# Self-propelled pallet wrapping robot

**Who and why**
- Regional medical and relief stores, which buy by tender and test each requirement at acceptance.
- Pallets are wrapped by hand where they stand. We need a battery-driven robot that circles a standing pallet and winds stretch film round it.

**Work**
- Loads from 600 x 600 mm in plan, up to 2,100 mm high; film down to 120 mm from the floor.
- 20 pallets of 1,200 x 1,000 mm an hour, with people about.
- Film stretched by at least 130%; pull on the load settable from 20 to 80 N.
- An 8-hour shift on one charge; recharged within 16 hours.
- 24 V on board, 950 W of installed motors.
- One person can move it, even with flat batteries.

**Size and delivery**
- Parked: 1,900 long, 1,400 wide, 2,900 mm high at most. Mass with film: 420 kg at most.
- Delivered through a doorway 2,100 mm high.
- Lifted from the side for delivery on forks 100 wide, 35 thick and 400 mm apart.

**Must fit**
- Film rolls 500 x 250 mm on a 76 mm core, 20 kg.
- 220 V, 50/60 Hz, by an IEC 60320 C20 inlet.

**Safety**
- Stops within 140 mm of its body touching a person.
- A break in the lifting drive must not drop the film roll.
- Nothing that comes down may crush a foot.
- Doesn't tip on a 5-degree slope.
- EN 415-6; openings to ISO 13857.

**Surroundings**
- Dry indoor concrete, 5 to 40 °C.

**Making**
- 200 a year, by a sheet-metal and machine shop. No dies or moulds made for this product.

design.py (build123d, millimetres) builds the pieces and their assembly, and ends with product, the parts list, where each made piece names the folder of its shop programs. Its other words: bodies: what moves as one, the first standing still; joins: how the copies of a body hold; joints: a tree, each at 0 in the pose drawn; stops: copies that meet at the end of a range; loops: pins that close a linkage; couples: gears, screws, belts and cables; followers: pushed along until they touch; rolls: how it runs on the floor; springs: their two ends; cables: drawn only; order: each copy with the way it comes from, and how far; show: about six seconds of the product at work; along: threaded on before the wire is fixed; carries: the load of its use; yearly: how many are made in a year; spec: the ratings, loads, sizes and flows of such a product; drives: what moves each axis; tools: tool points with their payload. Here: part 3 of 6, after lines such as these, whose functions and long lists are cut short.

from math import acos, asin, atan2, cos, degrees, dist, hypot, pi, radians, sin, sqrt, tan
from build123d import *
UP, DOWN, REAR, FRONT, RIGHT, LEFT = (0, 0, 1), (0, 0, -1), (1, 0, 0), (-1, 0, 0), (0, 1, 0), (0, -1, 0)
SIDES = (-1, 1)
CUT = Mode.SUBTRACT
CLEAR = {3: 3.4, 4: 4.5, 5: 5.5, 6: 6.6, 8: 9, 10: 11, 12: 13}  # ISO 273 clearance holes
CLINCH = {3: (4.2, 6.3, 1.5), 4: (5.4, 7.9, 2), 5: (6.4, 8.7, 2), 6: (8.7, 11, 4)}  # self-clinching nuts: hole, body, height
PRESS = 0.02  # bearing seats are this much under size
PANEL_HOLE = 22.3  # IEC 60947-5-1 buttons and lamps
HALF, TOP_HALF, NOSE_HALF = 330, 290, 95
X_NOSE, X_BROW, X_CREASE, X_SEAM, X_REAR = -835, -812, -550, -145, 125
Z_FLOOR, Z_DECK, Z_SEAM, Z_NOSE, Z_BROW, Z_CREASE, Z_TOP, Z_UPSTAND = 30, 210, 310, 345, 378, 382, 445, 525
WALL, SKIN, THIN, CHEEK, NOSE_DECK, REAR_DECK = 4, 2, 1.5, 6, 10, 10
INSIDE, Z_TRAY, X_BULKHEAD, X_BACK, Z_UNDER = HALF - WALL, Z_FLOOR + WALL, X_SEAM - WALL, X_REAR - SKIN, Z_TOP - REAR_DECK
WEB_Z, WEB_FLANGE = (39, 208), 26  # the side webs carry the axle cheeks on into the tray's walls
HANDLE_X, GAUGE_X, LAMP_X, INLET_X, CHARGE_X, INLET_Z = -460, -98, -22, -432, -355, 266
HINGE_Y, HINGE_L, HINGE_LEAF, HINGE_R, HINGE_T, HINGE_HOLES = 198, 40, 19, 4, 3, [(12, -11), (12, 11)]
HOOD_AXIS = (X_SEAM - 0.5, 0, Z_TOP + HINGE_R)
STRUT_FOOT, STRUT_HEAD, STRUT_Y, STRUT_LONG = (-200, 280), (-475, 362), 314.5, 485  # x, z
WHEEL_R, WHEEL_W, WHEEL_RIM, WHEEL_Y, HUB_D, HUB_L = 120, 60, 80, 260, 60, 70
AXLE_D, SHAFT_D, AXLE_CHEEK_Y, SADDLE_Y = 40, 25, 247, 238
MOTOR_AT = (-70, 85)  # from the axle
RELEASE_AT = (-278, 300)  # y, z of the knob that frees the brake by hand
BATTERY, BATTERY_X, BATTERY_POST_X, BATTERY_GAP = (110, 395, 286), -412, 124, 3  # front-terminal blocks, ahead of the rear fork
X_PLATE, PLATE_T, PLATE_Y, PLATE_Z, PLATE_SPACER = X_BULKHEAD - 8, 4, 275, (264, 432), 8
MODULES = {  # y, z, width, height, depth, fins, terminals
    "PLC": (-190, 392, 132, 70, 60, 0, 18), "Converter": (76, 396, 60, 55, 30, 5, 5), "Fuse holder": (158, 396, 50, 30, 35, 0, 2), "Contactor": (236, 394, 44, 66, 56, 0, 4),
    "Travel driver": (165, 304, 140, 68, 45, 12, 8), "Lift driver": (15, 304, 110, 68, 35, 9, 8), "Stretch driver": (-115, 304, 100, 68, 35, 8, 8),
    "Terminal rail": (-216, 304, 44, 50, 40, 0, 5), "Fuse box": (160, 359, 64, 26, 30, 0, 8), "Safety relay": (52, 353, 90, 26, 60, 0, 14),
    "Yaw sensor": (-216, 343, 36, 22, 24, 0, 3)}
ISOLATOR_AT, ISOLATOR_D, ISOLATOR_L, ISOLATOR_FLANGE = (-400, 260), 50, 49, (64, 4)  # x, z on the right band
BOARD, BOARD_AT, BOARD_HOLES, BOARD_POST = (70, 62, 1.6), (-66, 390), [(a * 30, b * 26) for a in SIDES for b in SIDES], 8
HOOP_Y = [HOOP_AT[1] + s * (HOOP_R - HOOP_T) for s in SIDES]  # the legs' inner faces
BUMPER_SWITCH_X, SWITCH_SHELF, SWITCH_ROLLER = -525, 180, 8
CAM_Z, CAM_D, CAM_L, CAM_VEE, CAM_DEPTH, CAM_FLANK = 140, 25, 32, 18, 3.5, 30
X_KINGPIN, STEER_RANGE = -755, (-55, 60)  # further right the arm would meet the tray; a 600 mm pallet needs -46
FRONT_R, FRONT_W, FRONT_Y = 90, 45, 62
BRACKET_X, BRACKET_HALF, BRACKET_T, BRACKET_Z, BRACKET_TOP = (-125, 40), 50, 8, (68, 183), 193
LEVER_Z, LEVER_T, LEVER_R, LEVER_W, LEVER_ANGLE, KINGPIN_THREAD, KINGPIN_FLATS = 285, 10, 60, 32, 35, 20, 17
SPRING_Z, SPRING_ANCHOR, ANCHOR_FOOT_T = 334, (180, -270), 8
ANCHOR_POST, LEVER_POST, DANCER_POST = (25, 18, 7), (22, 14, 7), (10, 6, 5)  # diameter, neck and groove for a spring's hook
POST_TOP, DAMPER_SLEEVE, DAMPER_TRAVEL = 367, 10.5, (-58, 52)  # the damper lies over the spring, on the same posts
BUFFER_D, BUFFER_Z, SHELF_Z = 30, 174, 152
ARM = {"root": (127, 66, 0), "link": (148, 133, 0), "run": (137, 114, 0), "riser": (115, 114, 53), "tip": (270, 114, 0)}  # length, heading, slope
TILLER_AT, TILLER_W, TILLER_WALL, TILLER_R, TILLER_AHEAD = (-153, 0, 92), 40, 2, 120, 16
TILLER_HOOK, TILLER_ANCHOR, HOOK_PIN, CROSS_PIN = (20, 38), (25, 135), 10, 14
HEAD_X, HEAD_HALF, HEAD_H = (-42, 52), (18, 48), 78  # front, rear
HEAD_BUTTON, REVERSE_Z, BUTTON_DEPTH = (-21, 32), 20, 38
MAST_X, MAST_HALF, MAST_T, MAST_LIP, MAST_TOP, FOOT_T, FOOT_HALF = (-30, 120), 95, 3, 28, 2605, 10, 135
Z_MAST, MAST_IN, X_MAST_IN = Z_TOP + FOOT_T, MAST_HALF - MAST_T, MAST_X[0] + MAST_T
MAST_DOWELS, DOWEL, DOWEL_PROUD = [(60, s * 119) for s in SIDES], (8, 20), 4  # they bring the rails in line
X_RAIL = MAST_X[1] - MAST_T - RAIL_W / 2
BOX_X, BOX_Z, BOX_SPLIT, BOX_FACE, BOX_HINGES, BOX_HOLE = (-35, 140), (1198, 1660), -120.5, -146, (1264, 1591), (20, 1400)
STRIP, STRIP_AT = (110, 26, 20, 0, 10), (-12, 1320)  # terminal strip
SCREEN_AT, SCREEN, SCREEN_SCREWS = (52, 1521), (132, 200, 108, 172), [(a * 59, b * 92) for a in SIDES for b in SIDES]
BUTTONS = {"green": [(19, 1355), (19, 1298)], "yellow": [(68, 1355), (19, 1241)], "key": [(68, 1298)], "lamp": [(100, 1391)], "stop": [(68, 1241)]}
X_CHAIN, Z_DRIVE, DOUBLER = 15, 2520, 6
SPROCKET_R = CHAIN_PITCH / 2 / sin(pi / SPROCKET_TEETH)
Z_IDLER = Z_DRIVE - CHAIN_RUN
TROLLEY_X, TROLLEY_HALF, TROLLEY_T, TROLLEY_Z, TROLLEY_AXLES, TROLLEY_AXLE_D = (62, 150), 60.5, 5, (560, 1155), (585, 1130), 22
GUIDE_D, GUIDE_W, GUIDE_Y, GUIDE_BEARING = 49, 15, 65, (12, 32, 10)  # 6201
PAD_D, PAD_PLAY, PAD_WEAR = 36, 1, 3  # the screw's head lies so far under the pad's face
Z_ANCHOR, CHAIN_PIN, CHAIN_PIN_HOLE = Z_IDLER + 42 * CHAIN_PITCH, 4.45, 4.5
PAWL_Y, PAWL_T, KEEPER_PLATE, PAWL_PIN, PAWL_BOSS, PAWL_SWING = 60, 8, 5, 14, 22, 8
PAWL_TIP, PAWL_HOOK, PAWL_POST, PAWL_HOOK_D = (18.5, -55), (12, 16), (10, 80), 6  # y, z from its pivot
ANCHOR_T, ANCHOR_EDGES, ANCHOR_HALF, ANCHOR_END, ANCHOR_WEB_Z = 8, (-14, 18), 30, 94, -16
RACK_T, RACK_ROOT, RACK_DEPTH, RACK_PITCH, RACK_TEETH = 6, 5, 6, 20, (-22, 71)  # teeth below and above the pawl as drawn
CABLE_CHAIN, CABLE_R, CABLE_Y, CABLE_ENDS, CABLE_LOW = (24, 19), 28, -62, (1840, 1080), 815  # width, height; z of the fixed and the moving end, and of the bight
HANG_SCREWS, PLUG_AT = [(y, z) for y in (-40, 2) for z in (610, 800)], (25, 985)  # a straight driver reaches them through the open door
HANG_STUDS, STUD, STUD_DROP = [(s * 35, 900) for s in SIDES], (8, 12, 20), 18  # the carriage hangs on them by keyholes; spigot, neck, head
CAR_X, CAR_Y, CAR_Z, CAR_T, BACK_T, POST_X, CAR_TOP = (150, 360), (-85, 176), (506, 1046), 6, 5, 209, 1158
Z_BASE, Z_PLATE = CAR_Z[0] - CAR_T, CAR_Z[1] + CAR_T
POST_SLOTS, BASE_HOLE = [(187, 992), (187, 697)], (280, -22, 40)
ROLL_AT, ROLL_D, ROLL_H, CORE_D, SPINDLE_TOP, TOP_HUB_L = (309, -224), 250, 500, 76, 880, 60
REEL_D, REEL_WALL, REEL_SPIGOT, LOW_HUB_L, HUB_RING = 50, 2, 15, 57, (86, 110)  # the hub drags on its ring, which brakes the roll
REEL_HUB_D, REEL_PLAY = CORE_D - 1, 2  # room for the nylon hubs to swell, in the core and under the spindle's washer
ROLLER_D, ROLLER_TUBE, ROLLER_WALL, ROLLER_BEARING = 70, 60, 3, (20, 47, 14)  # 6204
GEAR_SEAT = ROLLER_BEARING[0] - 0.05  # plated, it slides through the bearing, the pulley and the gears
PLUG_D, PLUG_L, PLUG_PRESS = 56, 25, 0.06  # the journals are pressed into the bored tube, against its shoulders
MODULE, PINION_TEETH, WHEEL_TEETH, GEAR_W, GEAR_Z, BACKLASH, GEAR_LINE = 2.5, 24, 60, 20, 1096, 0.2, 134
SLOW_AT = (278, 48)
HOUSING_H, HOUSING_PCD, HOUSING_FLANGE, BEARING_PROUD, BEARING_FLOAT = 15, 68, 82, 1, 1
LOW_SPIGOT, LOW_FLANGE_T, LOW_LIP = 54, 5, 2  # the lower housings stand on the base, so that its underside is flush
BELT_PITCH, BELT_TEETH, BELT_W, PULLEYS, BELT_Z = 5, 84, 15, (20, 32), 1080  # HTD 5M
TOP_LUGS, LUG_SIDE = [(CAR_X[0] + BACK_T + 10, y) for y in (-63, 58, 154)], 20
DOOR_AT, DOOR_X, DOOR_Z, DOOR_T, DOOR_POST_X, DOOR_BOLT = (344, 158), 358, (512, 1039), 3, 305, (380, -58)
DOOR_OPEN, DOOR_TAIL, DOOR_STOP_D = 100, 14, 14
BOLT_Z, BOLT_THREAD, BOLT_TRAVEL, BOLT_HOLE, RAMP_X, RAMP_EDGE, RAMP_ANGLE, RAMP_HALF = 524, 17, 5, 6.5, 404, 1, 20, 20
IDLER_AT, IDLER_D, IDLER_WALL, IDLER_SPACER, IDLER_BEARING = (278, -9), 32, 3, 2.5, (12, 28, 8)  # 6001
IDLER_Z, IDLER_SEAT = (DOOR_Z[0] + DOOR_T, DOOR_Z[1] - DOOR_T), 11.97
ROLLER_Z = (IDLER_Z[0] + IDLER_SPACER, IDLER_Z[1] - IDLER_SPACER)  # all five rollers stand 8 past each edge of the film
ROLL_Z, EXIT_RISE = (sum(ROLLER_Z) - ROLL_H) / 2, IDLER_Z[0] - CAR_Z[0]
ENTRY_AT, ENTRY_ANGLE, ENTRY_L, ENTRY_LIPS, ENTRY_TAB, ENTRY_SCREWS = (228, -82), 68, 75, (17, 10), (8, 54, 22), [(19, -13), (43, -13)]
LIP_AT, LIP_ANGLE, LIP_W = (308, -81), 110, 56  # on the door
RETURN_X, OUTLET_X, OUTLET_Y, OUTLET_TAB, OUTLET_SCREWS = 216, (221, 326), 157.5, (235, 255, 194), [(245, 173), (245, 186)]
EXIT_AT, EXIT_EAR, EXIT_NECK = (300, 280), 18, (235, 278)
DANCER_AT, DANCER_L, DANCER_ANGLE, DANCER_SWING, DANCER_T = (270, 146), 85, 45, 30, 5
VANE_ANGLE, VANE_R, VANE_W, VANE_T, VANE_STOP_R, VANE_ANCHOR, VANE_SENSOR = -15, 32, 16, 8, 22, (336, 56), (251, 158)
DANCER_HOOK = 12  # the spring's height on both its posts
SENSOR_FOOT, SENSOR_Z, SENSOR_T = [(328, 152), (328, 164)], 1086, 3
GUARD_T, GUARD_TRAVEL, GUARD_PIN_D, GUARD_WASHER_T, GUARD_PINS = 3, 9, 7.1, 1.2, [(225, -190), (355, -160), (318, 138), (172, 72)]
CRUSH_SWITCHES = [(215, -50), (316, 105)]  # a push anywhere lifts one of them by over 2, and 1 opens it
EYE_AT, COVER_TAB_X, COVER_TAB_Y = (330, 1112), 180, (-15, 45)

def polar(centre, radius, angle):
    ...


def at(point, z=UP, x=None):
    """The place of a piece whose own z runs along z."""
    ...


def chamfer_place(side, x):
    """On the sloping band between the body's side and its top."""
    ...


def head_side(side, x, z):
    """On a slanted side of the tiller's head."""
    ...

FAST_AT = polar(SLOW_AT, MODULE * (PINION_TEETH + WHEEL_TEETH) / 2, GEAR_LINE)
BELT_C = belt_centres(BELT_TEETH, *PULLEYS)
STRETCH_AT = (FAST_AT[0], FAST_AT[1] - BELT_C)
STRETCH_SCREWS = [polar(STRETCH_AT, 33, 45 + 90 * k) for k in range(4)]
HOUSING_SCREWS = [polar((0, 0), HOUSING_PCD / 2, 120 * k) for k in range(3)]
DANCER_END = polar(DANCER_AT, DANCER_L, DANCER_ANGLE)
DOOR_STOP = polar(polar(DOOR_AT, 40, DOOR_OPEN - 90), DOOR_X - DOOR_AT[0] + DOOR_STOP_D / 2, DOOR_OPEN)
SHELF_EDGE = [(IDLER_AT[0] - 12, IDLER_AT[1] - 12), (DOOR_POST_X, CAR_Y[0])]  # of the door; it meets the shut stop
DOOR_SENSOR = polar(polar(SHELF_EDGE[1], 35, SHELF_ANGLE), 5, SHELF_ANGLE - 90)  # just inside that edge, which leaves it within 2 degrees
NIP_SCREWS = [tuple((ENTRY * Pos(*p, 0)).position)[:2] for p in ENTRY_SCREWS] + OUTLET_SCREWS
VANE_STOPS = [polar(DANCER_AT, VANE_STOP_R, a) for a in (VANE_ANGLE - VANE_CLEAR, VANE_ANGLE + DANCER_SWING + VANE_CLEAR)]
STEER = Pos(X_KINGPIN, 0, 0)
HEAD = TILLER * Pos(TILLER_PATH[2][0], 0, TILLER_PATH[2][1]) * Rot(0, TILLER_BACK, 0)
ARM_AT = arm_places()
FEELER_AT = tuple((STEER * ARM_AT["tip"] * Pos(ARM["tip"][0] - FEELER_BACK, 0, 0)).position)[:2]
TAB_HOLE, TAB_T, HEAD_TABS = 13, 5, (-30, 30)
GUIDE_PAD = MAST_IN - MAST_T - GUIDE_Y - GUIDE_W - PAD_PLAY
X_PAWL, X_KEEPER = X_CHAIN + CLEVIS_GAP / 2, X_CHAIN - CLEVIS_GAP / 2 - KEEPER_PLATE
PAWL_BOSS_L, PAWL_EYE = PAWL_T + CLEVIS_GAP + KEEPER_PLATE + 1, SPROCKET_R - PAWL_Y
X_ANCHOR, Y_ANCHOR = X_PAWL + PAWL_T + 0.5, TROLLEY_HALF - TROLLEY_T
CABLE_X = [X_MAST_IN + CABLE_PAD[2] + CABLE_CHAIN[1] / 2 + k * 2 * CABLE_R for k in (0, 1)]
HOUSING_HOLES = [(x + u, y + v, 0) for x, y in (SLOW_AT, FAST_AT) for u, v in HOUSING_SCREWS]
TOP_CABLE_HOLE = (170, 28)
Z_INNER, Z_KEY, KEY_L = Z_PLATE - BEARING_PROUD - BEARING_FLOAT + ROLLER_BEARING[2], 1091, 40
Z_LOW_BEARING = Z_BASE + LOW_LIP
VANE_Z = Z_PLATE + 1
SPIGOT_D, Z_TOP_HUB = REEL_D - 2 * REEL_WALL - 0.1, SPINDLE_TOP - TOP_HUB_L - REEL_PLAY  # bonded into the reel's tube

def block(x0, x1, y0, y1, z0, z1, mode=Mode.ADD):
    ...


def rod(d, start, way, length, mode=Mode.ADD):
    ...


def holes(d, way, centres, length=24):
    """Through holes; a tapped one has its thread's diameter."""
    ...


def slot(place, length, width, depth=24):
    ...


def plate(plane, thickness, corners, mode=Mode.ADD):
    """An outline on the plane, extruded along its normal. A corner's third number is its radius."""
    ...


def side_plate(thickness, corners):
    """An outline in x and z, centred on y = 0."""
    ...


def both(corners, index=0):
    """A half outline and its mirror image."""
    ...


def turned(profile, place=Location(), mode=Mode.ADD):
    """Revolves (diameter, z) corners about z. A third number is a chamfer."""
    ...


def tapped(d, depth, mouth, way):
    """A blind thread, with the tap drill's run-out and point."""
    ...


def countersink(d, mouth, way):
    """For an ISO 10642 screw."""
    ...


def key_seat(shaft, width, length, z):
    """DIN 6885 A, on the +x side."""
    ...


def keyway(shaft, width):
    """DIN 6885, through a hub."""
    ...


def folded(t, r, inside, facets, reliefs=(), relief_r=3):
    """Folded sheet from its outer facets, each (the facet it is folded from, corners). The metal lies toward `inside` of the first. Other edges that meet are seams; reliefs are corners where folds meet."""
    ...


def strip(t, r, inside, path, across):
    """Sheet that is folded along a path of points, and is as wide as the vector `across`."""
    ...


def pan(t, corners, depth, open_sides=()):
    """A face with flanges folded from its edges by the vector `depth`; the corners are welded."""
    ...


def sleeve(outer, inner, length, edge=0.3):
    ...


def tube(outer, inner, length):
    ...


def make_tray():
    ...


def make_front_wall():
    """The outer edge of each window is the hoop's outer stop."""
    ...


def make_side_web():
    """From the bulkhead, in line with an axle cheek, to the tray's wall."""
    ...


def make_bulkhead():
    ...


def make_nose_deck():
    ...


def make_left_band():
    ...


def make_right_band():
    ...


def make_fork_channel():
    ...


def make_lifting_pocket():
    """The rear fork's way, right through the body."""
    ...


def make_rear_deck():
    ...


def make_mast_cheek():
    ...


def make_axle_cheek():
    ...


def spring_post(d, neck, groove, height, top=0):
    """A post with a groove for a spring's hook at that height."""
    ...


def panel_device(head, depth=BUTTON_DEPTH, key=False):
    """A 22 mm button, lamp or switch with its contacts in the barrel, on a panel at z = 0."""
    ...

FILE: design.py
def make_guide_pad():
    """Holds the bearing on, and slides on the rail's back; its chamfer leads it over the joint in the rails."""
    with BuildPart() as pad:
        turned([(0, 0), (18, 0), (18, 1), (PAD_D, 1), (PAD_D, GUIDE_PAD, 2), (0, GUIDE_PAD)])
        countersink(5, (0, 0, GUIDE_PAD - PAD_WEAR), DOWN)
        rod(2.24 * 5, (0, 0, GUIDE_PAD - PAD_WEAR), UP, PAD_WEAR, CUT)
    return pad.part


def make_chain_anchor():
    """About the pawl's pivot, as are the pieces that follow."""
    (inner, outer), top = ANCHOR_EDGES, PAWL_POST[1] + 8
    with BuildPart() as anchor:
        plate(Plane.YZ, ANCHOR_T, [(inner, -ANCHOR_HALF, 2), (outer, -ANCHOR_HALF, 6), (outer, top, 6), (0, top, 6), (inner, ANCHOR_HALF)])
        holes(PAWL_PIN, REAR, [(0, 0, 0)])
    return anchor.part


def make_anchor_arm():
    """The limit switches see its outer face."""
    with BuildPart() as arm:
        side_plate(ANCHOR_T, both([(X_ANCHOR + ANCHOR_T, ANCHOR_HALF), (ANCHOR_END, ANCHOR_HALF, 4)], 1))
    return arm.part


def make_anchor_web():
    """Across the trolley, for the side thrust of a catch."""
    nose, arm, front = X_ANCHOR + ANCHOR_T + 2, Y_ANCHOR - ANCHOR_T, TROLLEY_X[0] + 4
    with BuildPart() as web:
        plate(Plane.XY, ANCHOR_T, [(nose, arm), (nose, 30, 4), (front, 0, 8), (front, -Y_ANCHOR), (ANCHOR_END, -Y_ANCHOR), (ANCHOR_END, arm)])
    return web.part


def make_pawl_pin():
    d, groove = PAWL_PIN - 0.1, PAWL_BOSS_L + 0.7
    with BuildPart() as pin:
        turned([(0, -ANCHOR_T), (d, -ANCHOR_T, 1), (d, groove), (12, groove), (12, groove + 1.5), (d, groove + 1.5), (d, groove + 5, 1), (0, groove + 5)])
    return pin.part


def make_pawl_post():
    """It holds the spring, and the pawl's tail rests on it under load."""
    return spring_post(*DANCER_POST, X_ANCHOR - X_CHAIN)


def pawl_plate(thickness, corners):
    """A cheek of the pawl: the lobe for the chain's pin, and the corners that follow it."""
    with BuildPart() as cheek:
        plate(Plane.YZ, thickness, [(PAWL_EYE - 8.5, 8, 6), (PAWL_EYE - 8.5, -8, 6), *corners])
        for d, (y, z) in ((PAWL_BOSS + 0.3, (0, 0)), (CHAIN_PIN_HOLE, (PAWL_EYE, 0)), (PAWL_HOOK_D + 0.2, PAWL_HOOK)):
            holes(d, REAR, [(0, y, z)])
    return cheek.part


def make_pawl():
    (y, z), tail, top, outer = PAWL_TIP, PAWL_POST[0] - DANCER_POST[0] / 2, PAWL_POST[1] + 6, ANCHOR_EDGES[1]
    return pawl_plate(PAWL_T, [(-14, -16, 6), (y - 14.5, z + 2, 2), (y, z), (9, -24, 6), (outer, -8, 6), (outer, 24, 5), (tail, 30, 4), (tail, top, 3), (tail - 10, top, 3), (-14, 16, 6)])


def make_chain_keeper():
    """The pawl's second cheek, so that the chain's pin lies in double shear."""
    outer = ANCHOR_EDGES[1]
    return pawl_plate(KEEPER_PLATE, [(-10, -18, 8), (outer, -18, 8), (outer, 24, 5), (0, 24, 6)])


def make_pawl_boss():
    """Greased on its pin."""
    with BuildPart() as boss:
        turned([(PAWL_PIN, 0, 0.5), (PAWL_BOSS, 0, 0.5), (PAWL_BOSS, PAWL_BOSS_L, 0.5), (PAWL_PIN, PAWL_BOSS_L, 0.5)])
    return boss.part


def make_pawl_hook():
    return tube(PAWL_HOOK_D, 0, PAWL_BOSS_L - 1)


def make_anchor_pin():
    """The chain's own long pin, hardened; its head on z = 0."""
    groove = PAWL_BOSS_L - 0.9
    with BuildPart() as pin:
        turned([(0, 1.5), (8, 1.5, 0.3), (8, 0), (CHAIN_PIN, 0), (CHAIN_PIN, -groove), (3.2, -groove), (3.2, -groove - 0.7), (CHAIN_PIN, -groove - 0.7), (CHAIN_PIN, -groove - 3, 0.5), (0, -groove - 3)])
    return pin.part


def make_catch_rack():
    """Its back on y = 0, stitched to the mast's wall; the faces of its teeth look up."""
    faces = [k * RACK_PITCH for k in range(*RACK_TEETH)]
    teeth = [corner for z in faces for corner in ((-RACK_ROOT - RACK_DEPTH, z), (-RACK_ROOT, z))]
    with BuildPart() as rack:
        plate(Plane.YZ.offset(-RACK_T / 2), RACK_T, [(0, faces[-1] + RACK_PITCH), (0, faces[0] - RACK_PITCH), (-RACK_ROOT, faces[0] - RACK_PITCH), *teeth, (-RACK_ROOT, faces[-1] + RACK_PITCH)])
    return rack.part


# Film carriage

def roll_ear():
    """The corners of the base under the roll."""
    rx, ry = ROLL_AT
    return [(CAR_X[0], CAR_Y[0], 6), (rx - 62, ry - 66, 55), (rx + 66, ry - 66, 55), (rx + 66, ry + 40, 30)]


def exit_ear():
    """The corners round the exit roller, clear of the dancer's screws."""
    (x, y), (front, rear), r = EXIT_AT, EXIT_NECK, EXIT_EAR
    return [(rear, CAR_Y[1], 8), (rear, y - 2 * r, 15), (x + r, y - r, 10), (x + r, y + r, 16), (x - 2 * r, y + r, 25), (front, y - r, 25), (front, CAR_Y[1], 8)]


def base_blank():
    (x0, x1), y1, (sx, sy), bolt = CAR_X, CAR_Y[1], DOOR_STOP, DOOR_BOLT[1]
    tongue = [(x1, bolt - RAMP_HALF, 6), (RAMP_X, bolt - RAMP_HALF, 4), (RAMP_X, bolt + RAMP_HALF, 4), (x1, bolt + RAMP_HALF, 6)]  # for the door's bolt
    ear = [(x1, y1 - 26, 10), (sx + 13, sy - 12, 8), (sx + 13, sy + 13, 10), (sx - 12, sy + 13, 8), (x1 - 14, y1, 10)]  # for the door's stop
    with BuildPart() as base:
        plate(Plane.XY, CAR_T, [*roll_ear(), *tongue, *ear, *exit_ear(), (x0, y1)])
        holes(LOW_SPIGOT + 0.3, UP, [(*SLOW_AT, 0), (*FAST_AT, 0)])
        holes(6, UP, HOUSING_HOLES)
        holes(5, UP, [(*p, 0) for p in NIP_SCREWS])
        holes(BASE_HOLE[2], UP, [(*BASE_HOLE[:2], 0)])
        for d, point in ((8, ROLL_AT), (8, DOOR_AT), (6, EXIT_AT)):
            countersink(d, (*point, 0), UP)
        holes(14, UP, [(*DANCER_AT, 0)])
        holes(BOLT_HOLE, UP, [(*DOOR_BOLT, 0)])
        holes(GUARD_PIN_D + 2, UP, [(*p, 0) for p in GUARD_PINS])  # roomy, so that the guard tilts without wedging
        holes(12, UP, [(*p, 0) for p in CRUSH_SWITCHES])
    return base.part


def make_carriage_base():
    blank, run = base_blank(), (CAR_T - RAMP_EDGE) / tan(radians(RAMP_ANGLE))
    with BuildPart() as base:
        add(blank)
        ramp = [(RAMP_X, RAMP_EDGE), (RAMP_X, CAR_T), (RAMP_X - run, CAR_T)]  # lifts the bolt as the door shuts
        plate(Plane.XZ.offset(-DOOR_BOLT[1] - RAMP_HALF), 2 * RAMP_HALF, ramp, CUT)
    return base.part


def make_carriage_back():
    x, (y0, y1), (z0, z1) = CAR_X[0], CAR_Y, CAR_Z
    with BuildPart() as back:
        strip(BACK_T, BACK_T, (*SLOW_AT, 0), [(RETURN_X, y1, z0), (x, y1, z0), (x, y0, z0), (POST_X, y0, z0)], (0, 0, z1 - z0))
        for u, z in POST_SLOTS:
            slot(at((u, y0, z), LEFT, UP), 54, 9, 12)
        holes(CLEAR[8], REAR, [(x, y, z) for y, z in HANG_SCREWS], 12)
        holes(PANEL_HOLE, REAR, [(x, *PLUG_AT)], 12)
        for y, z in HANG_STUDS:  # keyholes
            holes(STUD[2] + 2, REAR, [(x, y, z - STUD_DROP)], 12)
            slot(at((x, y, z - STUD_DROP / 2 - 0.2), REAR, UP), STUD_DROP + STUD[1] + 0.4, STUD[1] + 0.4, 12)
    return back.part


def make_entry_guard():
    """Along x beside the film of a full roll, from the carriage's flange to the entry roller."""
    (back, lip), (start, end, deep) = ENTRY_LIPS, ENTRY_TAB
    low, high, z0, z1 = IDLER_Z[0], IDLER_Z[1], CAR_Z[0] + THIN, CAR_Z[1] - THIN
    side = [(0, low), (start, low), (start, z0), (end, z0), (end, low), (ENTRY_L, low)]
    face = side + [(x, {low: high, z0: z1}[z]) for x, z in side[::-1]]
    lips = [(0, [(x, 0, low), (x, 0, high), (*tip, high), (*tip, low)]) for x, tip in ((0, polar((0, 0), back, 180 - ENTRY_ANGLE)), (ENTRY_L, (ENTRY_L, lip)))]
    tabs = [(0, [(start, 0, z), (end, 0, z), (end, -deep, z), (start, -deep, z)]) for z in (z0, z1)]
    with BuildPart() as guard:
        folded(THIN, THIN, (0, 1, 0), [(None, [(x, 0, z) for x, z in face]), *lips, *tabs])
        holes(CLEAR[5], UP, [(*p, z) for p in ENTRY_SCREWS for z in CAR_Z], 6)
    return guard.part


def make_outlet_guard():
    """From the fast roller to the door's post, between the dancer's arms."""
    (x0, x1), (start, end, reach), (z0, z1) = OUTLET_X, OUTLET_TAB, CAR_Z
    low, high = ROLLER_Z
    side = [(x0, low), (start, low), (start, z0), (end, z0), (end, low), (x1, low)]
    face = side + [(x, {low: high, z0: z1}[z]) for x, z in side[::-1]]
    tabs = [(0, [(start, OUTLET_Y, z), (end, OUTLET_Y, z), (end, reach, z), (start, reach, z)]) for z in CAR_Z]
    with BuildPart() as guard:
        folded(GUARD_T, GUARD_T, (0, reach, 0), [(None, [(x, OUTLET_Y, z) for x, z in face]), *tabs])
        holes(CLEAR[5], UP, [(*p, z) for p in OUTLET_SCREWS for z in CAR_Z], 8)
    return guard.part


def make_top_lug():
    with BuildPart() as lug:
        block(-LUG_SIDE / 2, LUG_SIDE / 2, -LUG_SIDE / 2, LUG_SIDE / 2, -8, 0)
        holes(6, UP, [(0, 0, 0)])
    return lug.part


def make_top_plate():
    (x0, x1), (y0, y1) = CAR_X, CAR_Y
    with BuildPart() as top:
        plate(Plane.XY, CAR_T, [(x0, y0, 4), (x1, y0, 4), (x1, y1, 4), *exit_ear(), (x0, y1, 4)])
        holes(ROLLER_BEARING[1] + 0.3, UP, [(*SLOW_AT, 0), (*FAST_AT, 0)])
        holes(6, UP, HOUSING_HOLES + [(*p, 0) for p in VANE_STOPS])
        holes(CLEAR[6], UP, [(*p, 0) for p in (*TOP_LUGS, EXIT_AT)])
        holes(CLEAR[8], UP, [(*DOOR_AT, 0)])
        holes(14, UP, [(*DANCER_AT, 0)])
        holes(16, UP, [(*TOP_CABLE_HOLE, 0)])
        holes(12, UP, [(*DOOR_SENSOR, 0)])
        holes(4, UP, [(*p, 0) for p in SENSOR_FOOT])
        holes(5, UP, [(*p, 0) for p in NIP_SCREWS])
        slot(at((*STRETCH_AT, 0), UP, RIGHT), 44, 40.4)
        for p in STRETCH_SCREWS:  # they tension the belt
            slot(at((*p, 0), UP, RIGHT), 10, CLEAR[6])
    return top.part


def make_carriage_cover():
    (x0, x1), (y0, y1) = CAR_X, CAR_Y
    with BuildPart() as cover:
        pan(THIN, [(x0, y0, CAR_TOP), (x1, y0, CAR_TOP), (x1, y1, CAR_TOP), (x0, y1, CAR_TOP)], (0, 0, Z_PLATE - CAR_TOP))
        holes(CLEAR[5], REAR, [(x1, y, Z_PLATE + TAB_HOLE) for y in COVER_TAB_Y], 10)
        holes(CLEAR[5], RIGHT, [(COVER_TAB_X, y1, Z_PLATE + TAB_HOLE)], 10)
        holes(CLINCH[3][0], RIGHT, [(EYE_AT[0], y1, EYE_AT[1] + s * 12) for s in SIDES], 10)
        holes(8, RIGHT, [(EYE_AT[0], y1, EYE_AT[1])], 10)
    return cover.part


def make_photo_eye():
    with BuildPart() as eye:
        block(-10, 10, -17, 17, 0, 12)
        rod(11, (0, 0, 12), UP, 2)
        holes(CLEAR[3], UP, [(0, s * 12, 6) for s in SIDES])
    return eye.part


def make_bearing_housing():
    """Its face on z = 0; the bearing stands proud of it, centres it in the top plate, and floats in an H7 seat."""
    seat, width = ROLLER_BEARING[1] + 0.02, ROLLER_BEARING[2]
    with BuildPart() as housing:
        turned([(seat, 0, 0.5), (HOUSING_FLANGE, 0, 0.5), (HOUSING_FLANGE, CAR_T, 0.5), (56, CAR_T), (56, HOUSING_H, 1), (40, HOUSING_H), (40, width - BEARING_PROUD), (seat, width - BEARING_PROUD)])
        holes(CLEAR[6], UP, [(*p, 0) for p in HOUSING_SCREWS])
    return housing.part


def make_lower_housing():
    """From the base's underside; its pressed bearing locates the roller."""
    seat, top, flange = ROLLER_BEARING[1] - PRESS, LOW_LIP + ROLLER_BEARING[2], CAR_T + LOW_FLANGE_T
    with BuildPart() as housing:
        turned([(40, 0), (LOW_SPIGOT, 0, 0.5), (LOW_SPIGOT, CAR_T), (HOUSING_FLANGE, CAR_T), (HOUSING_FLANGE, flange, 0.5), (56, flange), (56, top, 1), (seat, top, 0.5), (seat, LOW_LIP), (40, LOW_LIP)])
        holes(CLEAR[6], UP, [(*p, CAR_T) for p in HOUSING_SCREWS])
    return housing.part


def make_roller_tube():
    length = ROLLER_Z[1] - ROLLER_Z[0]
    half = [(ROLLER_TUBE, length / 2), (PLUG_D, length / 2, 0.5), (PLUG_D, length / 2 - PLUG_L), (ROLLER_TUBE - 2 * ROLLER_WALL, length / 2 - PLUG_L)]
    with BuildPart() as part:
        turned([(d, z + length / 2, *edge) for d, z, *edge in both(half, 1)])
    return part.part


def make_roller_sleeve():
    return tube(ROLLER_D, ROLLER_TUBE + 0.1, ROLLER_Z[1] - ROLLER_Z[0])


def journal(shoulder, *tip):
    """A roller's end, from the tube's end outward; tip is its outline from the bearing's seat on. Plug and seat are turned in one chucking."""
    d, plug = ROLLER_BEARING[0], PLUG_D + PLUG_PRESS
    turned([(0, -PLUG_L), (plug, -PLUG_L, 0.5), (plug, 0), (27, 0), (27, shoulder), (d, shoulder), *tip])


def make_lower_journal():
    shoulder = ROLLER_Z[0] - Z_LOW_BEARING - ROLLER_BEARING[2]
    end = shoulder + ROLLER_BEARING[2] + 1
    with BuildPart() as part:
        journal(shoulder, (ROLLER_BEARING[0], end, 0.5), (0, end))
    return part.part


def make_upper_journal():
    seat, end = Z_INNER - ROLLER_Z[1], GEAR_Z + GEAR_W - 0.5 - ROLLER_Z[1]
    with BuildPart() as part:
        journal(seat - ROLLER_BEARING[2], (ROLLER_BEARING[0], seat - 1), (GEAR_SEAT, seat), (GEAR_SEAT, end, 0.5), (0, end))
        key_seat(ROLLER_BEARING[0], 6, KEY_L, Z_KEY - ROLLER_Z[1])
        tapped(8, 16, (0, 0, end), DOWN)
    return part.part

def gear(teeth, hub):
    """Involute spur gear of 20 degrees, a tooth on +x and its face from z = 0."""
    pitch = MODULE * teeth / 2
    base, root, tip = pitch * cos(radians(20)), pitch - 1.25 * MODULE, pitch + MODULE
    involute = lambda r: sqrt(max(r * r / base ** 2 - 1, 0)) - acos(min(base / r, 1))
    half = lambda r: degrees(pi / 2 / teeth - BACKLASH / 2 / pitch + involute(pitch) - involute(r))
    start = max(base, root + 0.3 * MODULE)
    flank = [polar((0, 0), r, half(r)) for r in (start, (start + tip) / 2, tip)]
    foot = polar((0, 0), root - 0.1, half(start) + degrees(0.12 * MODULE / root))
    with BuildSketch() as tooth:
        with BuildLine():
            for s in SIDES:
                ThreePointArc(*[(x, s * y) for x, y in flank])
            Line(flank[2], (flank[2][0], -flank[2][1]))
            Polyline(*both([flank[0], foot], 1))
        make_face()
    with BuildPart() as wheel:
        with BuildSketch():
            Circle(root)
            with PolarLocations(0, teeth):
                add(tooth.sketch)
        extrude(amount=GEAR_W)
        turned([(0, 0), *hub, (0, hub[-1][1])])
        holes(ROLLER_BEARING[0], UP, [(0, 0, 0)], 80)
        keyway(ROLLER_BEARING[0], 6)
    return wheel.part


def make_pinion():
    return gear(PINION_TEETH, [(36, 0), (36, BELT_Z + 10 - GEAR_Z)])


def make_gear_wheel():
    return gear(WHEEL_TEETH, [(45, 0), (45, Z_INNER + 5 - GEAR_Z), (28, Z_INNER + 5 - GEAR_Z), (28, Z_INNER - GEAR_Z)])


def pulley(teeth, bore, key, hub, low):
    """HTD 5M, about the belt's middle."""
    radius = teeth * BELT_PITCH / 2 / pi - 0.57
    with BuildPart() as part:
        with BuildSketch(Plane.XY.offset(-8.5)):
            Circle(radius)
            with PolarLocations(radius - 0.55, teeth):
                Circle(1.65, mode=CUT)
        extrude(amount=17)
        for z in (-10, 8.5):
            rod(2 * radius + 5, (0, 0, z), UP, 1.5)
        rod(hub, (0, 0, low), UP, -10 - low)
        holes(bore, UP, [(0, 0, 0)], 80)
        keyway(bore, key)
    return part.part


def make_motor_pulley():
    return pulley(PULLEYS[0], 14, 5, 24, Z_INNER - BELT_Z)


def make_roller_pulley():
    return pulley(PULLEYS[1], ROLLER_BEARING[0], 6, 28, Z_INNER - BELT_Z)


def make_belt():
    """From the motor's pulley along x."""
    r1, r2 = [n * BELT_PITCH / 2 / pi for n in PULLEYS]
    lean = 90 + degrees(asin((r2 - r1) / BELT_C))
    with BuildPart() as belt:
        with BuildSketch(Plane.XY.offset(-BELT_W / 2)):
            for grow, mode in ((1.17, Mode.ADD), (-0.57, CUT)):
                ends = [polar((x, 0), r + grow, s * lean) for x, r, s in ((0, r1, 1), (BELT_C, r2, 1), (BELT_C, r2, -1), (0, r1, -1))]
                with BuildLine():
                    Line(*ends[:2])
                    ThreePointArc(ends[1], (BELT_C + r2 + grow, 0), ends[2])
                    Line(*ends[2:])
                    ThreePointArc(ends[3], (-r1 - grow, 0), ends[0])
                make_face(mode=mode)
        extrude(amount=BELT_W)
    return belt.part


def make_stretch_motor():
    with BuildPart() as motor:
        turned([(14.1, -40), (14.1, 3), (40, 3), (40, 0), (80, 0), (80, -62), (76, -62), (76, -190), (80, -190), (80, -214, 4), (0, -214), (0, -40)])
        holes(6, UP, [(x - STRETCH_AT[0], y - STRETCH_AT[1], 0) for x, y in STRETCH_SCREWS])
    return motor.part


def make_stretch_shaft():
    shoulder, end = Z_INNER - CAR_Z[1], BELT_Z + 9.5 - CAR_Z[1]
    with BuildPart() as shaft:
        turned([(0, -35), (14, -35), (14, 3.5), (18, 3.5), (18, shoulder), (14, shoulder), (14, end, 0.5), (0, end)])
        key_seat(14, 5, 20, shoulder + 12)
        holes(5, UP, [(0, 0, end)], 24)
    return shaft.part


def make_door():
    (z0, z1), x, y0, y1 = DOOR_Z, DOOR_X, CAR_Y[0], DOOR_AT[1] + DOOR_TAIL
    ix, iy = IDLER_AT
    shelf = [(x, y0), (x, y1), (x - 19, y1), (x - 28, y1 - 9), (x - 28, 14), (ix - 12, iy + 12), *SHELF_EDGE]
    facets = [(None, [(x, y0, z0), (x, y1, z0), (x, y1, z1), (x, y0, z1)]), *[(0, [(*p, z) for p in shelf]) for z in DOOR_Z],
              (0, [(x, y0, z0), (x, y0, z1), (DOOR_POST_X, y0, z1), (DOOR_POST_X, y0, z0)])]
    with BuildPart() as door:
        folded(DOOR_T, DOOR_T, (0, 0, 0), facets)
        holes(16.4, UP, [(*DOOR_AT, z) for z in DOOR_Z], 8)
        holes(CLEAR[6], UP, [(*IDLER_AT, z) for z in DOOR_Z], 8)
    return door.part


def make_door_lip():
    """It closes the door's side of the entry roller."""
    with BuildPart() as lip:
        block(0, LIP_W, -DOOR_T / 2, DOOR_T / 2, *IDLER_Z)
    return lip.part


def make_door_post():
    length = CAR_Z[1] - CAR_Z[0]
    with BuildPart() as post:
        turned([(0, 0), (16, 0, 0.5), (16, length, 0.5), (0, length)])
        tapped(8, 16, (0, 0, 0), UP)
        tapped(8, 16, (0, 0, length), DOWN)
    return post.part


def make_door_washer():
    return sleeve(22, 16.5, DOOR_Z[0] - CAR_Z[0])


def make_door_stop():
    return tube(DOOR_STOP_D, 0, 22)


def make_plunger_lug():
    """Outside the door, where a hand reaches the knob."""
    with BuildPart() as lug:
        plate(Plane.XY.offset(-CAR_T), CAR_T, both([(DOOR_X - DOOR_BOLT[0], 14), (12, 14, 8)], 1))
        holes(10, UP, [(0, 0, 0)])
    return lug.part


def make_plunger_body():
    with BuildPart() as body:
        with BuildSketch():
            RegularPolygon(6, 6, major_radius=False)
        extrude(amount=14)
        rod(10, (0, 0, 0), DOWN, BOLT_THREAD)
        holes(5.1, UP, [(0, 0, 0)], 40)
    return body.part


def make_plunger_pin():
    with BuildPart() as pin:
        turned([(0, -BOLT_THREAD - BOLT_TRAVEL), (5, -BOLT_THREAD - BOLT_TRAVEL, 0.5), (5, 14), (11, 14), (11, 24), (21, 27), (21, 33, 2), (0, 33)])
    return pin.part


def idler_axle(length, rise=0):
    """The lower bearing is clamped against its shoulder; the upper one floats on its seat."""
    d, low = IDLER_SEAT, rise + IDLER_SPACER + IDLER_BEARING[2]
    high = low + ROLLER_Z[1] - ROLLER_Z[0] - 2 * (IDLER_BEARING[2] + BEARING_FLOAT)
    with BuildPart() as axle:
        turned([(0, 0), (d, 0, 0.5), (d, low), (15, low), (15, high), (d, high), (d, length, 0.5), (0, length)])
        tapped(6, 12, (0, 0, 0), UP)
        tapped(6, 12, (0, 0, length), DOWN)
    return axle.part


def make_idler_axle():
    return idler_axle(IDLER_Z[1] - IDLER_Z[0])


def make_exit_axle():
    return idler_axle(CAR_Z[1] - CAR_Z[0], EXIT_RISE)


def make_idler_spacer():
    return sleeve(16, IDLER_BEARING[0] + 0.2, IDLER_SPACER)


def make_exit_spacer():
    return sleeve(16, IDLER_BEARING[0] + 0.2, EXIT_RISE + IDLER_SPACER)


def make_idler_roller():
    seat, width, length = IDLER_BEARING[1] - PRESS, IDLER_BEARING[2], IDLER_Z[1] - IDLER_Z[0] - 2 * IDLER_SPACER
    half = [(IDLER_D, length / 2), (seat, length / 2, 0.3), (seat, length / 2 - width), (IDLER_D - 2 * IDLER_WALL, length / 2 - width)]
    with BuildPart() as roller:
        turned(both(half, 1))
    return roller.part


def dancer_blank():
    low, high, end = CAR_Z[0] + 1.1, CAR_Z[1] - 1.8, VANE_Z + VANE_T + 3
    with BuildPart() as shaft:
        turned([(0, Z_BASE), (11.95, Z_BASE, 0.5), (11.95, low), (16, low), (16, high), (11.95, high), (11.95, end, 0.5), (0, end)])
    return shaft.part


def make_dancer_shaft():
    blank = dancer_blank()
    with BuildPart() as shaft:
        add(blank)
        holes(4.1, RIGHT, [(0, 0, VANE_Z + VANE_T / 2)])  # the vane's screw goes through it as a cross pin, in double shear
    return shaft.part


def make_dancer_arm():
    with BuildPart() as arm:
        with BuildSketch():
            with Locations((DANCER_L / 2, 0)):
                SlotCenterToCenter(DANCER_L, 28)
        extrude(amount=DANCER_T)
        holes(16.2, UP, [(0, 0, 0)])
        holes(CLEAR[6], UP, [(DANCER_L, 0, 0)])
    return arm.part


def make_dancer_vane():
    """The spring's lever along x, and the vane that uncovers the sensor."""
    with BuildPart() as vane:
        with BuildSketch():
            Circle(12)
            with Locations((VANE_R / 2, 0)):
                SlotCenterToCenter(VANE_R, VANE_W)
            Polygon((0, 0), *[polar((0, 0), 26, angle) for angle in (147, 162, 177)], align=None)
        extrude(amount=VANE_T)
        holes(12, UP, [(0, 0, 0)])
        rod(4, (0, 0, VANE_T / 2), RIGHT, 12, CUT)
        rod(4.1, (0, 0, VANE_T / 2), LEFT, 12, CUT)
    return vane.part


def make_dancer_post():
    return spring_post(*DANCER_POST, DANCER_HOOK)


def make_sensor_bracket():
    (x0, y), foot = VANE_SENSOR, SENSOR_FOOT[0][0] - 11
    with BuildPart() as bracket:
        strip(SENSOR_T, SENSOR_T, (foot + 20, 0, Z_PLATE + 20), [(x, y - 12, z) for x, z in ((SENSOR_FOOT[1][0] + 7, Z_PLATE), (foot, Z_PLATE), (foot, SENSOR_Z), (x0 - 11, SENSOR_Z))], (0, 24, 0))
        holes(CLEAR[4], UP, [(*p, Z_PLATE) for p in SENSOR_FOOT], 10)
        holes(12, UP, [(*VANE_SENSOR, SENSOR_Z)], 10)
    return bracket.part


def make_sensor():
    """M12 inductive sensor, its face at z = 0."""
    with BuildPart() as sensor:
        turned([(0, 0), (12, 0, 0.5), (12, 38), (10, 38), (10, 45), (0, 45)])
    return sensor.part


def make_crush_guard():
    """Hangs under the whole carriage, its dancer and the film roll, with nothing below it."""
    (x, y), r, (rx, ry), reach = EXIT_AT, EXIT_EAR, ROLL_AT, ROLL_D / 2 + 3
    near = [(CAR_X[0], CAR_Y[0], 20), (rx - 108, ry - reach, 110), (rx + reach, ry - reach, 110), (rx + reach, ry + 54, 30)]  # past the roll's edge
    far = [(RAMP_X, CAR_Y[0], 20), (RAMP_X, DOOR_STOP[1] + r, 20), (x + 2 * r, y + r, 20), (x - 2 * r, y + r, 20), (CAR_X[0], CAR_Y[1], 6)]
    with BuildPart() as guard:
        plate(Plane.XY, GUARD_T, near + far)
        holes(GUARD_PIN_D, UP, [(*p, 0) for p in GUARD_PINS])
        holes(20, UP, [(*DOOR_AT, 0)])  # for the screw of the door's post
    return guard.part


def make_crush_switch():
    """Its thread's end on z = 0."""
    with BuildPart() as switch:
        turned([(6.1, 0), (12, 0, 0.5), (12, 16), (20, 16), (20, 52, 1), (0, 52), (0, 24), (6.1, 24)])
    return switch.part


def make_crush_plunger():
    with BuildPart() as plunger:
        turned([(0, -GUARD_TRAVEL), (6, -GUARD_TRAVEL, 1), (6, 14), (0, 14)])
    return plunger.part


def make_spindle():
    length = SPINDLE_TOP - CAR_Z[0]
    with BuildPart() as spindle:
        turned([(0, 0), (25, 0, 0.5), (25, length, 1), (0, length)])
        tapped(8, 22, (0, 0, 0), UP)
        tapped(8, 16, (0, 0, length), DOWN)
    return spindle.part


def make_lower_hub():
    seat, (inner, outer) = ROLL_Z - CAR_Z[0], HUB_RING
    with BuildPart() as hub:
        turned([(25.5, 1), (inner, 1), (inner, 0), (outer, 0, 1), (outer, seat, 1), (REEL_HUB_D, seat), (REEL_HUB_D, LOW_HUB_L - 10), (CORE_D - 10, LOW_HUB_L),
                (SPIGOT_D, LOW_HUB_L), (SPIGOT_D, LOW_HUB_L + REEL_SPIGOT, 1), (25.5, LOW_HUB_L + REEL_SPIGOT)])
    return hub.part


def make_reel_tube():
    return tube(REEL_D, REEL_D - 2 * REEL_WALL, Z_TOP_HUB - CAR_Z[0] - LOW_HUB_L)


def make_upper_hub():
    with BuildPart() as hub:
        turned([(25.5, -REEL_SPIGOT), (SPIGOT_D, -REEL_SPIGOT, 1), (SPIGOT_D, 0), (REEL_HUB_D, 0, 2), (REEL_HUB_D, TOP_HUB_L - 20), (CORE_D - 20, TOP_HUB_L), (25.5, TOP_HUB_L)])
    return hub.part


def make_film_roll():
    return sleeve(ROLL_D, CORE_D, ROLL_H, 2)


# Standard parts

def socket(flats, top, depth):
    with BuildSketch(Plane.XY.offset(top)) as hexagon:
        RegularPolygon(flats / 2, 6, major_radius=False)
    extrude(hexagon.sketch, amount=-depth, mode=CUT)


def hexagon(flats, z, height):
    with BuildSketch(Plane.XY.offset(z)) as shape:
        RegularPolygon(flats / 2, 6, major_radius=False)
    extrude(shape.sketch, amount=height)


def screw(name):
    """By its standard's name, such as ISO4762 M6x16."""
    standard, size = name.split(" M")
    d, length = map(int, size.split("x"))
    key = {3: 2.5, 4: 3, 5: 4, 6: 5, 8: 6, 10: 8, 12: 10}
    small_key = {3: 2, 4: 2.5, 5: 3, 6: 4, 8: 5}
    shank = [(0, -length), (d, -length, 0.1 * d)]
    with BuildPart() as part:
        if standard == "ISO4762":
            head = {3: 5.5, 4: 7, 5: 8.5, 6: 10, 8: 13, 10: 16, 12: 18}[d]
            turned([*shank, (d, 0), (head, 0), (head, d, 0.1 * d), (0, d)])
            socket(key[d], d, 0.55 * d)
        elif standard == "ISO7380":
            head, high = {3: 5.7, 4: 7.6, 5: 9.5, 6: 10.5, 8: 14}[d], 0.55 * d
            turned([*shank, (d, 0), (head, 0), (head, 0.15 * high), (0.82 * head, 0.65 * high), (small_key[d] * 1.25, high), (0, high)])
            socket(small_key[d], high, 0.6 * high)
        elif standard == "ISO10642":
            turned([*shank, (d, -0.62 * d), (2.24 * d, 0), (0, 0)])
            socket(small_key[d], 0, 0.44 * d)
        elif standard == "ISO4026":
            turned([*shank, (d, 0), (0, 0)])
            socket(d / 2, 0, 0.5 * d)
        else:
            turned([*shank, (d, 0), (0, 0)])
            hexagon({10: 16, 12: 18}[d], 0, {10: 6.4, 12: 7.5}[d])
    return part.part


def nut(d, flats, height):
    with BuildPart() as part:
        hexagon(flats, 0, height)
        rod(d, (0, 0, 0), UP, height, CUT)
    return part.part


def clinch_nut(d):
    """Its shank lies in the sheet, under z = 0."""
    shank, body, height = CLINCH[d]
    with BuildPart() as part:
        turned([(d, -0.9), (shank, -0.9), (shank, 0), (body, 0), (body, height), (d, height)])
    return part.part


def lock_nut():
    """ISO 7040 M12."""
    with BuildPart() as part:
        hexagon(18, 0, 10.8)
        turned([(0, 10.8), (16.9, 10.8), (14.4, 14.4), (0, 14.4)])
        holes(12, UP, [(0, 0, 0)], 30)
    return part.part


def bearing(sizes, outer):
    bore, outside, width = sizes
    split_at = bore + 0.32 * (outside - bore)
    return tube(outside, split_at + 0.1, width) if outer else tube(split_at, bore, width)


def bush(bore, length):
    """Flanged composite bush, its flange on z = 0."""
    with BuildPart() as part:
        turned([(bore, 1), (bore + 8, 1), (bore + 8, 0), (bore + 2, 0), (bore + 2, 1 - length), (bore, 1 - length)])
    return part.part


def key(width, height, length):
    """DIN 6885 A, lying along z with its underside on x = 0."""
    with BuildPart() as part:
        with BuildSketch(Plane((0, 0, 0), x_dir=UP, z_dir=REAR)):
            SlotOverall(length, width)
        extrude(amount=height)
    return part.part


def dowel(d, length):
    """ISO 2338."""
    with BuildPart() as part:
        turned([(0, 0), (d, 0, 0.1 * d), (d, length, 0.1 * d), (0, length)])
    return part.part


def buffer(d, height, stud=10):
    """Rubber buffer with an M8 stud."""
    with BuildPart() as part:
        turned([(0, -stud), (8, -stud), (8, 0), (d, 0), (d, height), (0, height)])
    return part.part


def e_clip(groove=12):
    """DIN 6799."""
    outside, t, mouth = {3.2: (7, 0.6, 2.7), 12: (23, 1.3, 10.4)}[groove]
    with BuildPart() as clip:
        rod(outside, (0, 0, 0), UP, t)
        holes(groove, UP, [(0, 0, 0)])
        block(0, outside, -mouth / 2, mouth / 2, 0, t, CUT)
    return clip.part


def make_carriage_plug():
    return panel_device([(30, 0), (30, 4), (24, 4), (24, 22), (14, 26), (0, 26)], 34)


# Tension springs: wire, outside diameter, coils, free length inside the hooks, and where the hooks bear

def hooked(start, end, *pins):
    """A hook bears on the far side of its pin."""
    way = (Vector(end) - Vector(start)).normalized() / 2
    return tuple(Vector(start) - way * pins[0]), tuple(Vector(end) + way * pins[-1])


VANE_END = polar(DANCER_AT, VANE_R, VANE_ANGLE)
STEER_POSTS = [(X_KINGPIN + SPRING_ANCHOR[0], SPRING_ANCHOR[1]), polar((X_KINGPIN, 0), LEVER_R, LEVER_ANGLE)]
SPRINGS = {
    "steering": (6.5, 50, 27, 256, hooked(*[(*p, SPRING_Z) for p in STEER_POSTS], ANCHOR_POST[1], LEVER_POST[1])),
    "tiller": (4, 26, 27, 148, hooked((X_KINGPIN + TILLER_ANCHOR[0], 0, TILLER_ANCHOR[1]), (X_KINGPIN + TILLER_AT[0] + TILLER_HOOK[0], 0, TILLER_AT[2] + TILLER_HOOK[1]), CROSS_PIN, HOOK_PIN)),
    "pawl": (1.4, 10, 22, 50, hooked(*[(X_CHAIN, PAWL_Y + y, Z_ANCHOR + z) for y, z in (PAWL_POST, PAWL_HOOK)], DANCER_POST[1], PAWL_HOOK_D)),
    "dancer": (3.5, 20, 18, 92, hooked((*VANE_ANCHOR, Z_PLATE + DANCER_HOOK), (*VANE_END, VANE_Z + VANE_T + DANCER_HOOK), DANCER_POST[1]))}


def spring(name):
    wire, outer, _, _, ends = SPRINGS[name]
    return tube(outer, outer - 2 * wire, dist(*ends))


def spring_place(name):
    start, end = SPRINGS[name][4]
    return at(start, Vector(end) - Vector(start))


def make_steering_spring():
    return spring("steering")


def make_tiller_spring():
    return spring("tiller")


def make_pawl_spring():
    return spring("pawl")


def make_dancer_spring():
    return spring("dancer")


# Places

HERE = [Location()]
ACROSS = [(0, s, 0) for s in SIDES]
HUBS = [at((0, s * WHEEL_Y, WHEEL_R), (0, s, 0), UP) for s in SIDES]
FRONT_HUBS = [at((X_KINGPIN, s * (FRONT_Y + 0.2), FRONT_R), (0, s, 0), REAR) for s in SIDES]
FEELER = Pos(*FEELER_AT, 0)
ARM_END = STEER * ARM_AT["tip"] * Pos(ARM["tip"][0], 0, 0)
HINGES = [Pos(HOOD_AXIS[0], s * HINGE_Y, Z_TOP) for s in SIDES] + [at((BOX_X[0], BOX_SPLIT, z), FRONT, RIGHT) for z in BOX_HINGES]
STRUT_WAY = (STRUT_HEAD[0] - STRUT_FOOT[0], 0, STRUT_HEAD[1] - STRUT_FOOT[1])
STRUT_ENDS = [(x, STRUT_Y, z) for x, z in (STRUT_FOOT, STRUT_HEAD)]
X_MODULES = X_PLATE - PLATE_T
MODULE_AT = {name: at((X_MODULES, y, z), FRONT, RIGHT if z > 350 else LEFT) for name, (y, z, *_) in MODULES.items()}
BOARD_PLACE = at((X_MODULES - BOARD_POST, *BOARD_AT), FRONT, LEFT)
BATTERIES = [Pos(BATTERY_X + s * (BATTERY[0] + BATTERY_GAP) / 2, 0, Z_TRAY) for s in SIDES]
BATTERY_POSTS = [Pos(BATTERY_X + s * BATTERY_POST_X, 0, Z_TRAY) for s in SIDES]
BATTERY_CORNERS = [Pos(BATTERY_X + a * (BATTERY[0] + BATTERY_GAP), b * (BATTERY[1] + BATTERY_GAP) / 2, Z_TRAY) * Rot(0, 0, 90 * k) for k, (a, b) in enumerate(((1, 1), (-1, 1), (-1, -1), (1, -1)))]
STRIP_PLACE = at((STRIP_AT[0], -MAST_HALF - SKIN, STRIP_AT[1]), LEFT, DOWN)
HEAD_BUTTONS = [HEAD * head_side(-1, *HEAD_BUTTON), HEAD * at((HEAD_X[1], 0, REVERSE_Z), REAR)]
PANEL = {kind: [at((x, BOX_FACE, z), LEFT, REAR) for x, z in places] for kind, places in BUTTONS.items()}
SCREEN_PLACE = at((SCREEN_AT[0], BOX_FACE, SCREEN_AT[1]), LEFT, REAR)
BODY_LAMPS = [chamfer_place(-1, LAMP_X), at((CHARGE_X, -HALF, INLET_Z), LEFT, REAR)]
PLUG = at((CAR_X[0], *PLUG_AT), FRONT)
DRIVE, IDLER = at((X_CHAIN, 0, Z_DRIVE), REAR, LEFT), at((X_CHAIN, 0, Z_IDLER), REAR, RIGHT)
GUIDES = [at((X_RAIL, s * GUIDE_Y, z), (0, s, 0)) for z in TROLLEY_AXLES for s in SIDES]
ROLLERS = [Pos(*SLOW_AT, 0) * Rot(0, 0, GEAR_LINE), Pos(*FAST_AT, 0) * Rot(0, 0, GEAR_LINE + 180 + 180 / PINION_TEETH)]
HOUSINGS = [Pos(*p, z) for z in (Z_BASE, Z_PLATE) for p in (SLOW_AT, FAST_AT)]
IDLERS = [at((*p, z), way) for p in (IDLER_AT, DANCER_END, EXIT_AT) for z, way in zip(IDLER_Z, (UP, DOWN))]
STRETCH, VANE = Pos(*STRETCH_AT, 0), Pos(*DANCER_AT, VANE_Z) * Rot(0, 0, VANE_ANGLE)
TABS = [HEAD * at((HEAD_X[1] - SKIN, y, SKIN), FRONT, LEFT) for y in HEAD_TABS] + [at((CAR_X[1] - THIN, y, Z_PLATE), FRONT, LEFT) for y in COVER_TAB_Y]
TABS.append(at((COVER_TAB_X, CAR_Y[1] - THIN, Z_PLATE), LEFT, REAR))
EYE = at((EYE_AT[0], CAR_Y[1], EYE_AT[1]), RIGHT, FRONT)
FLIP = Rot(180, 0, 0)
CAMS = [at((BUMPER_SWITCH_X, y, CAM_Z), (0, -s, 0), REAR) for y, s in zip(HOOP_Y, SIDES)]
SWITCHES = [Pos(BUMPER_SWITCH_X, y - s * CAM_VEE, 0) for y, s in zip(HOOP_Y, SIDES)]
DAMPER_EYES = [(*p, POST_TOP + DAMPER_SLEEVE / 2) for p in STEER_POSTS]
DAMPER_WAY = (Vector(DAMPER_EYES[1]) - Vector(DAMPER_EYES[0])).normalized()
PAWL, ANCHOR_PIN = Pos(0, PAWL_Y, Z_ANCHOR), at((X_PAWL + PAWL_T, SPROCKET_R, Z_ANCHOR), REAR, RIGHT)
CABLE_MOUNTS = [at((x + s * CABLE_CHAIN[1] / 2, CABLE_Y, z), (-s, 0, 0), UP) for x, z, s in zip(CABLE_X, CABLE_ENDS, SIDES)]
ISOLATOR, RELEASE = at((ISOLATOR_AT[0], HALF, ISOLATOR_AT[1]), RIGHT, REAR), at((X_REAR, *RELEASE_AT), REAR)
BRAKE = at((MOTOR_AT[0], -80, WHEEL_R + MOTOR_AT[1]), LEFT, FRONT)
FORK_FACES = [(x, HALF - t, z) for (x, _, z), t in zip(STRUT_ENDS, (WALL, SKIN))]
SEATS = [place * Pos(0, 0, LOW_LIP if k < 2 else -BEARING_PROUD - BEARING_FLOAT) for k, place in enumerate(HOUSINGS)]
TILLER_BUFFER = STEER * at((BRACKET_X[0], 0, BUFFER_Z), FRONT)
CRUSH_PLACES = [Pos(*p, Z_BASE) for p in CRUSH_SWITCHES]


def put(piece, places, shift=Location()):
    return [place * shift * piece for place in places]


def on(points, way=UP):
    return [at(point, way) for point in points]


def pattern(places, points, z=0):
    return [place * Pos(*point, z) for place in places for point in points]


def up(z):
    return Pos(0, 0, z)


if __name__ == "__main__":
    assembly = Compound(children=[
        *put(make_tray(), HERE),  # Tray
        Pos(X_CREASE, 0, 0) * make_front_wall(),  # Front wall-1
        Pos(X_BULKHEAD, 0, 0) * make_bulkhead(),  # Bulkhead-1
        *put(make_side_web(), [up(sum(WEB_Z) / 2) * FLIP, up(sum(WEB_Z) / 2)]),  # Side web
        up(Z_DECK - NOSE_DECK) * make_nose_deck(),  # Nose deck-1
        *put(make_left_band(), HERE),  # Left band
        *put(make_right_band(), HERE),  # Right band
        *put(make_fork_channel(), HERE),  # Fork channel
        *put(make_lifting_pocket(), HERE),  # Lifting pocket
        up(Z_UNDER) * make_rear_deck(),  # Rear deck-1
        *put(dowel(*DOWEL), pattern(HERE, MAST_DOWELS, Z_TOP + DOWEL_PROUD - DOWEL[1])),  # Mast dowel
        *put(make_mast_cheek(), [Pos(0, s * (MAST_IN + CHEEK / 2), 0) for s in SIDES]),  # Mast cheek
        *put(make_axle_cheek(), [Pos(0, s * AXLE_CHEEK_Y, 0) for s in SIDES]),  # Axle cheek
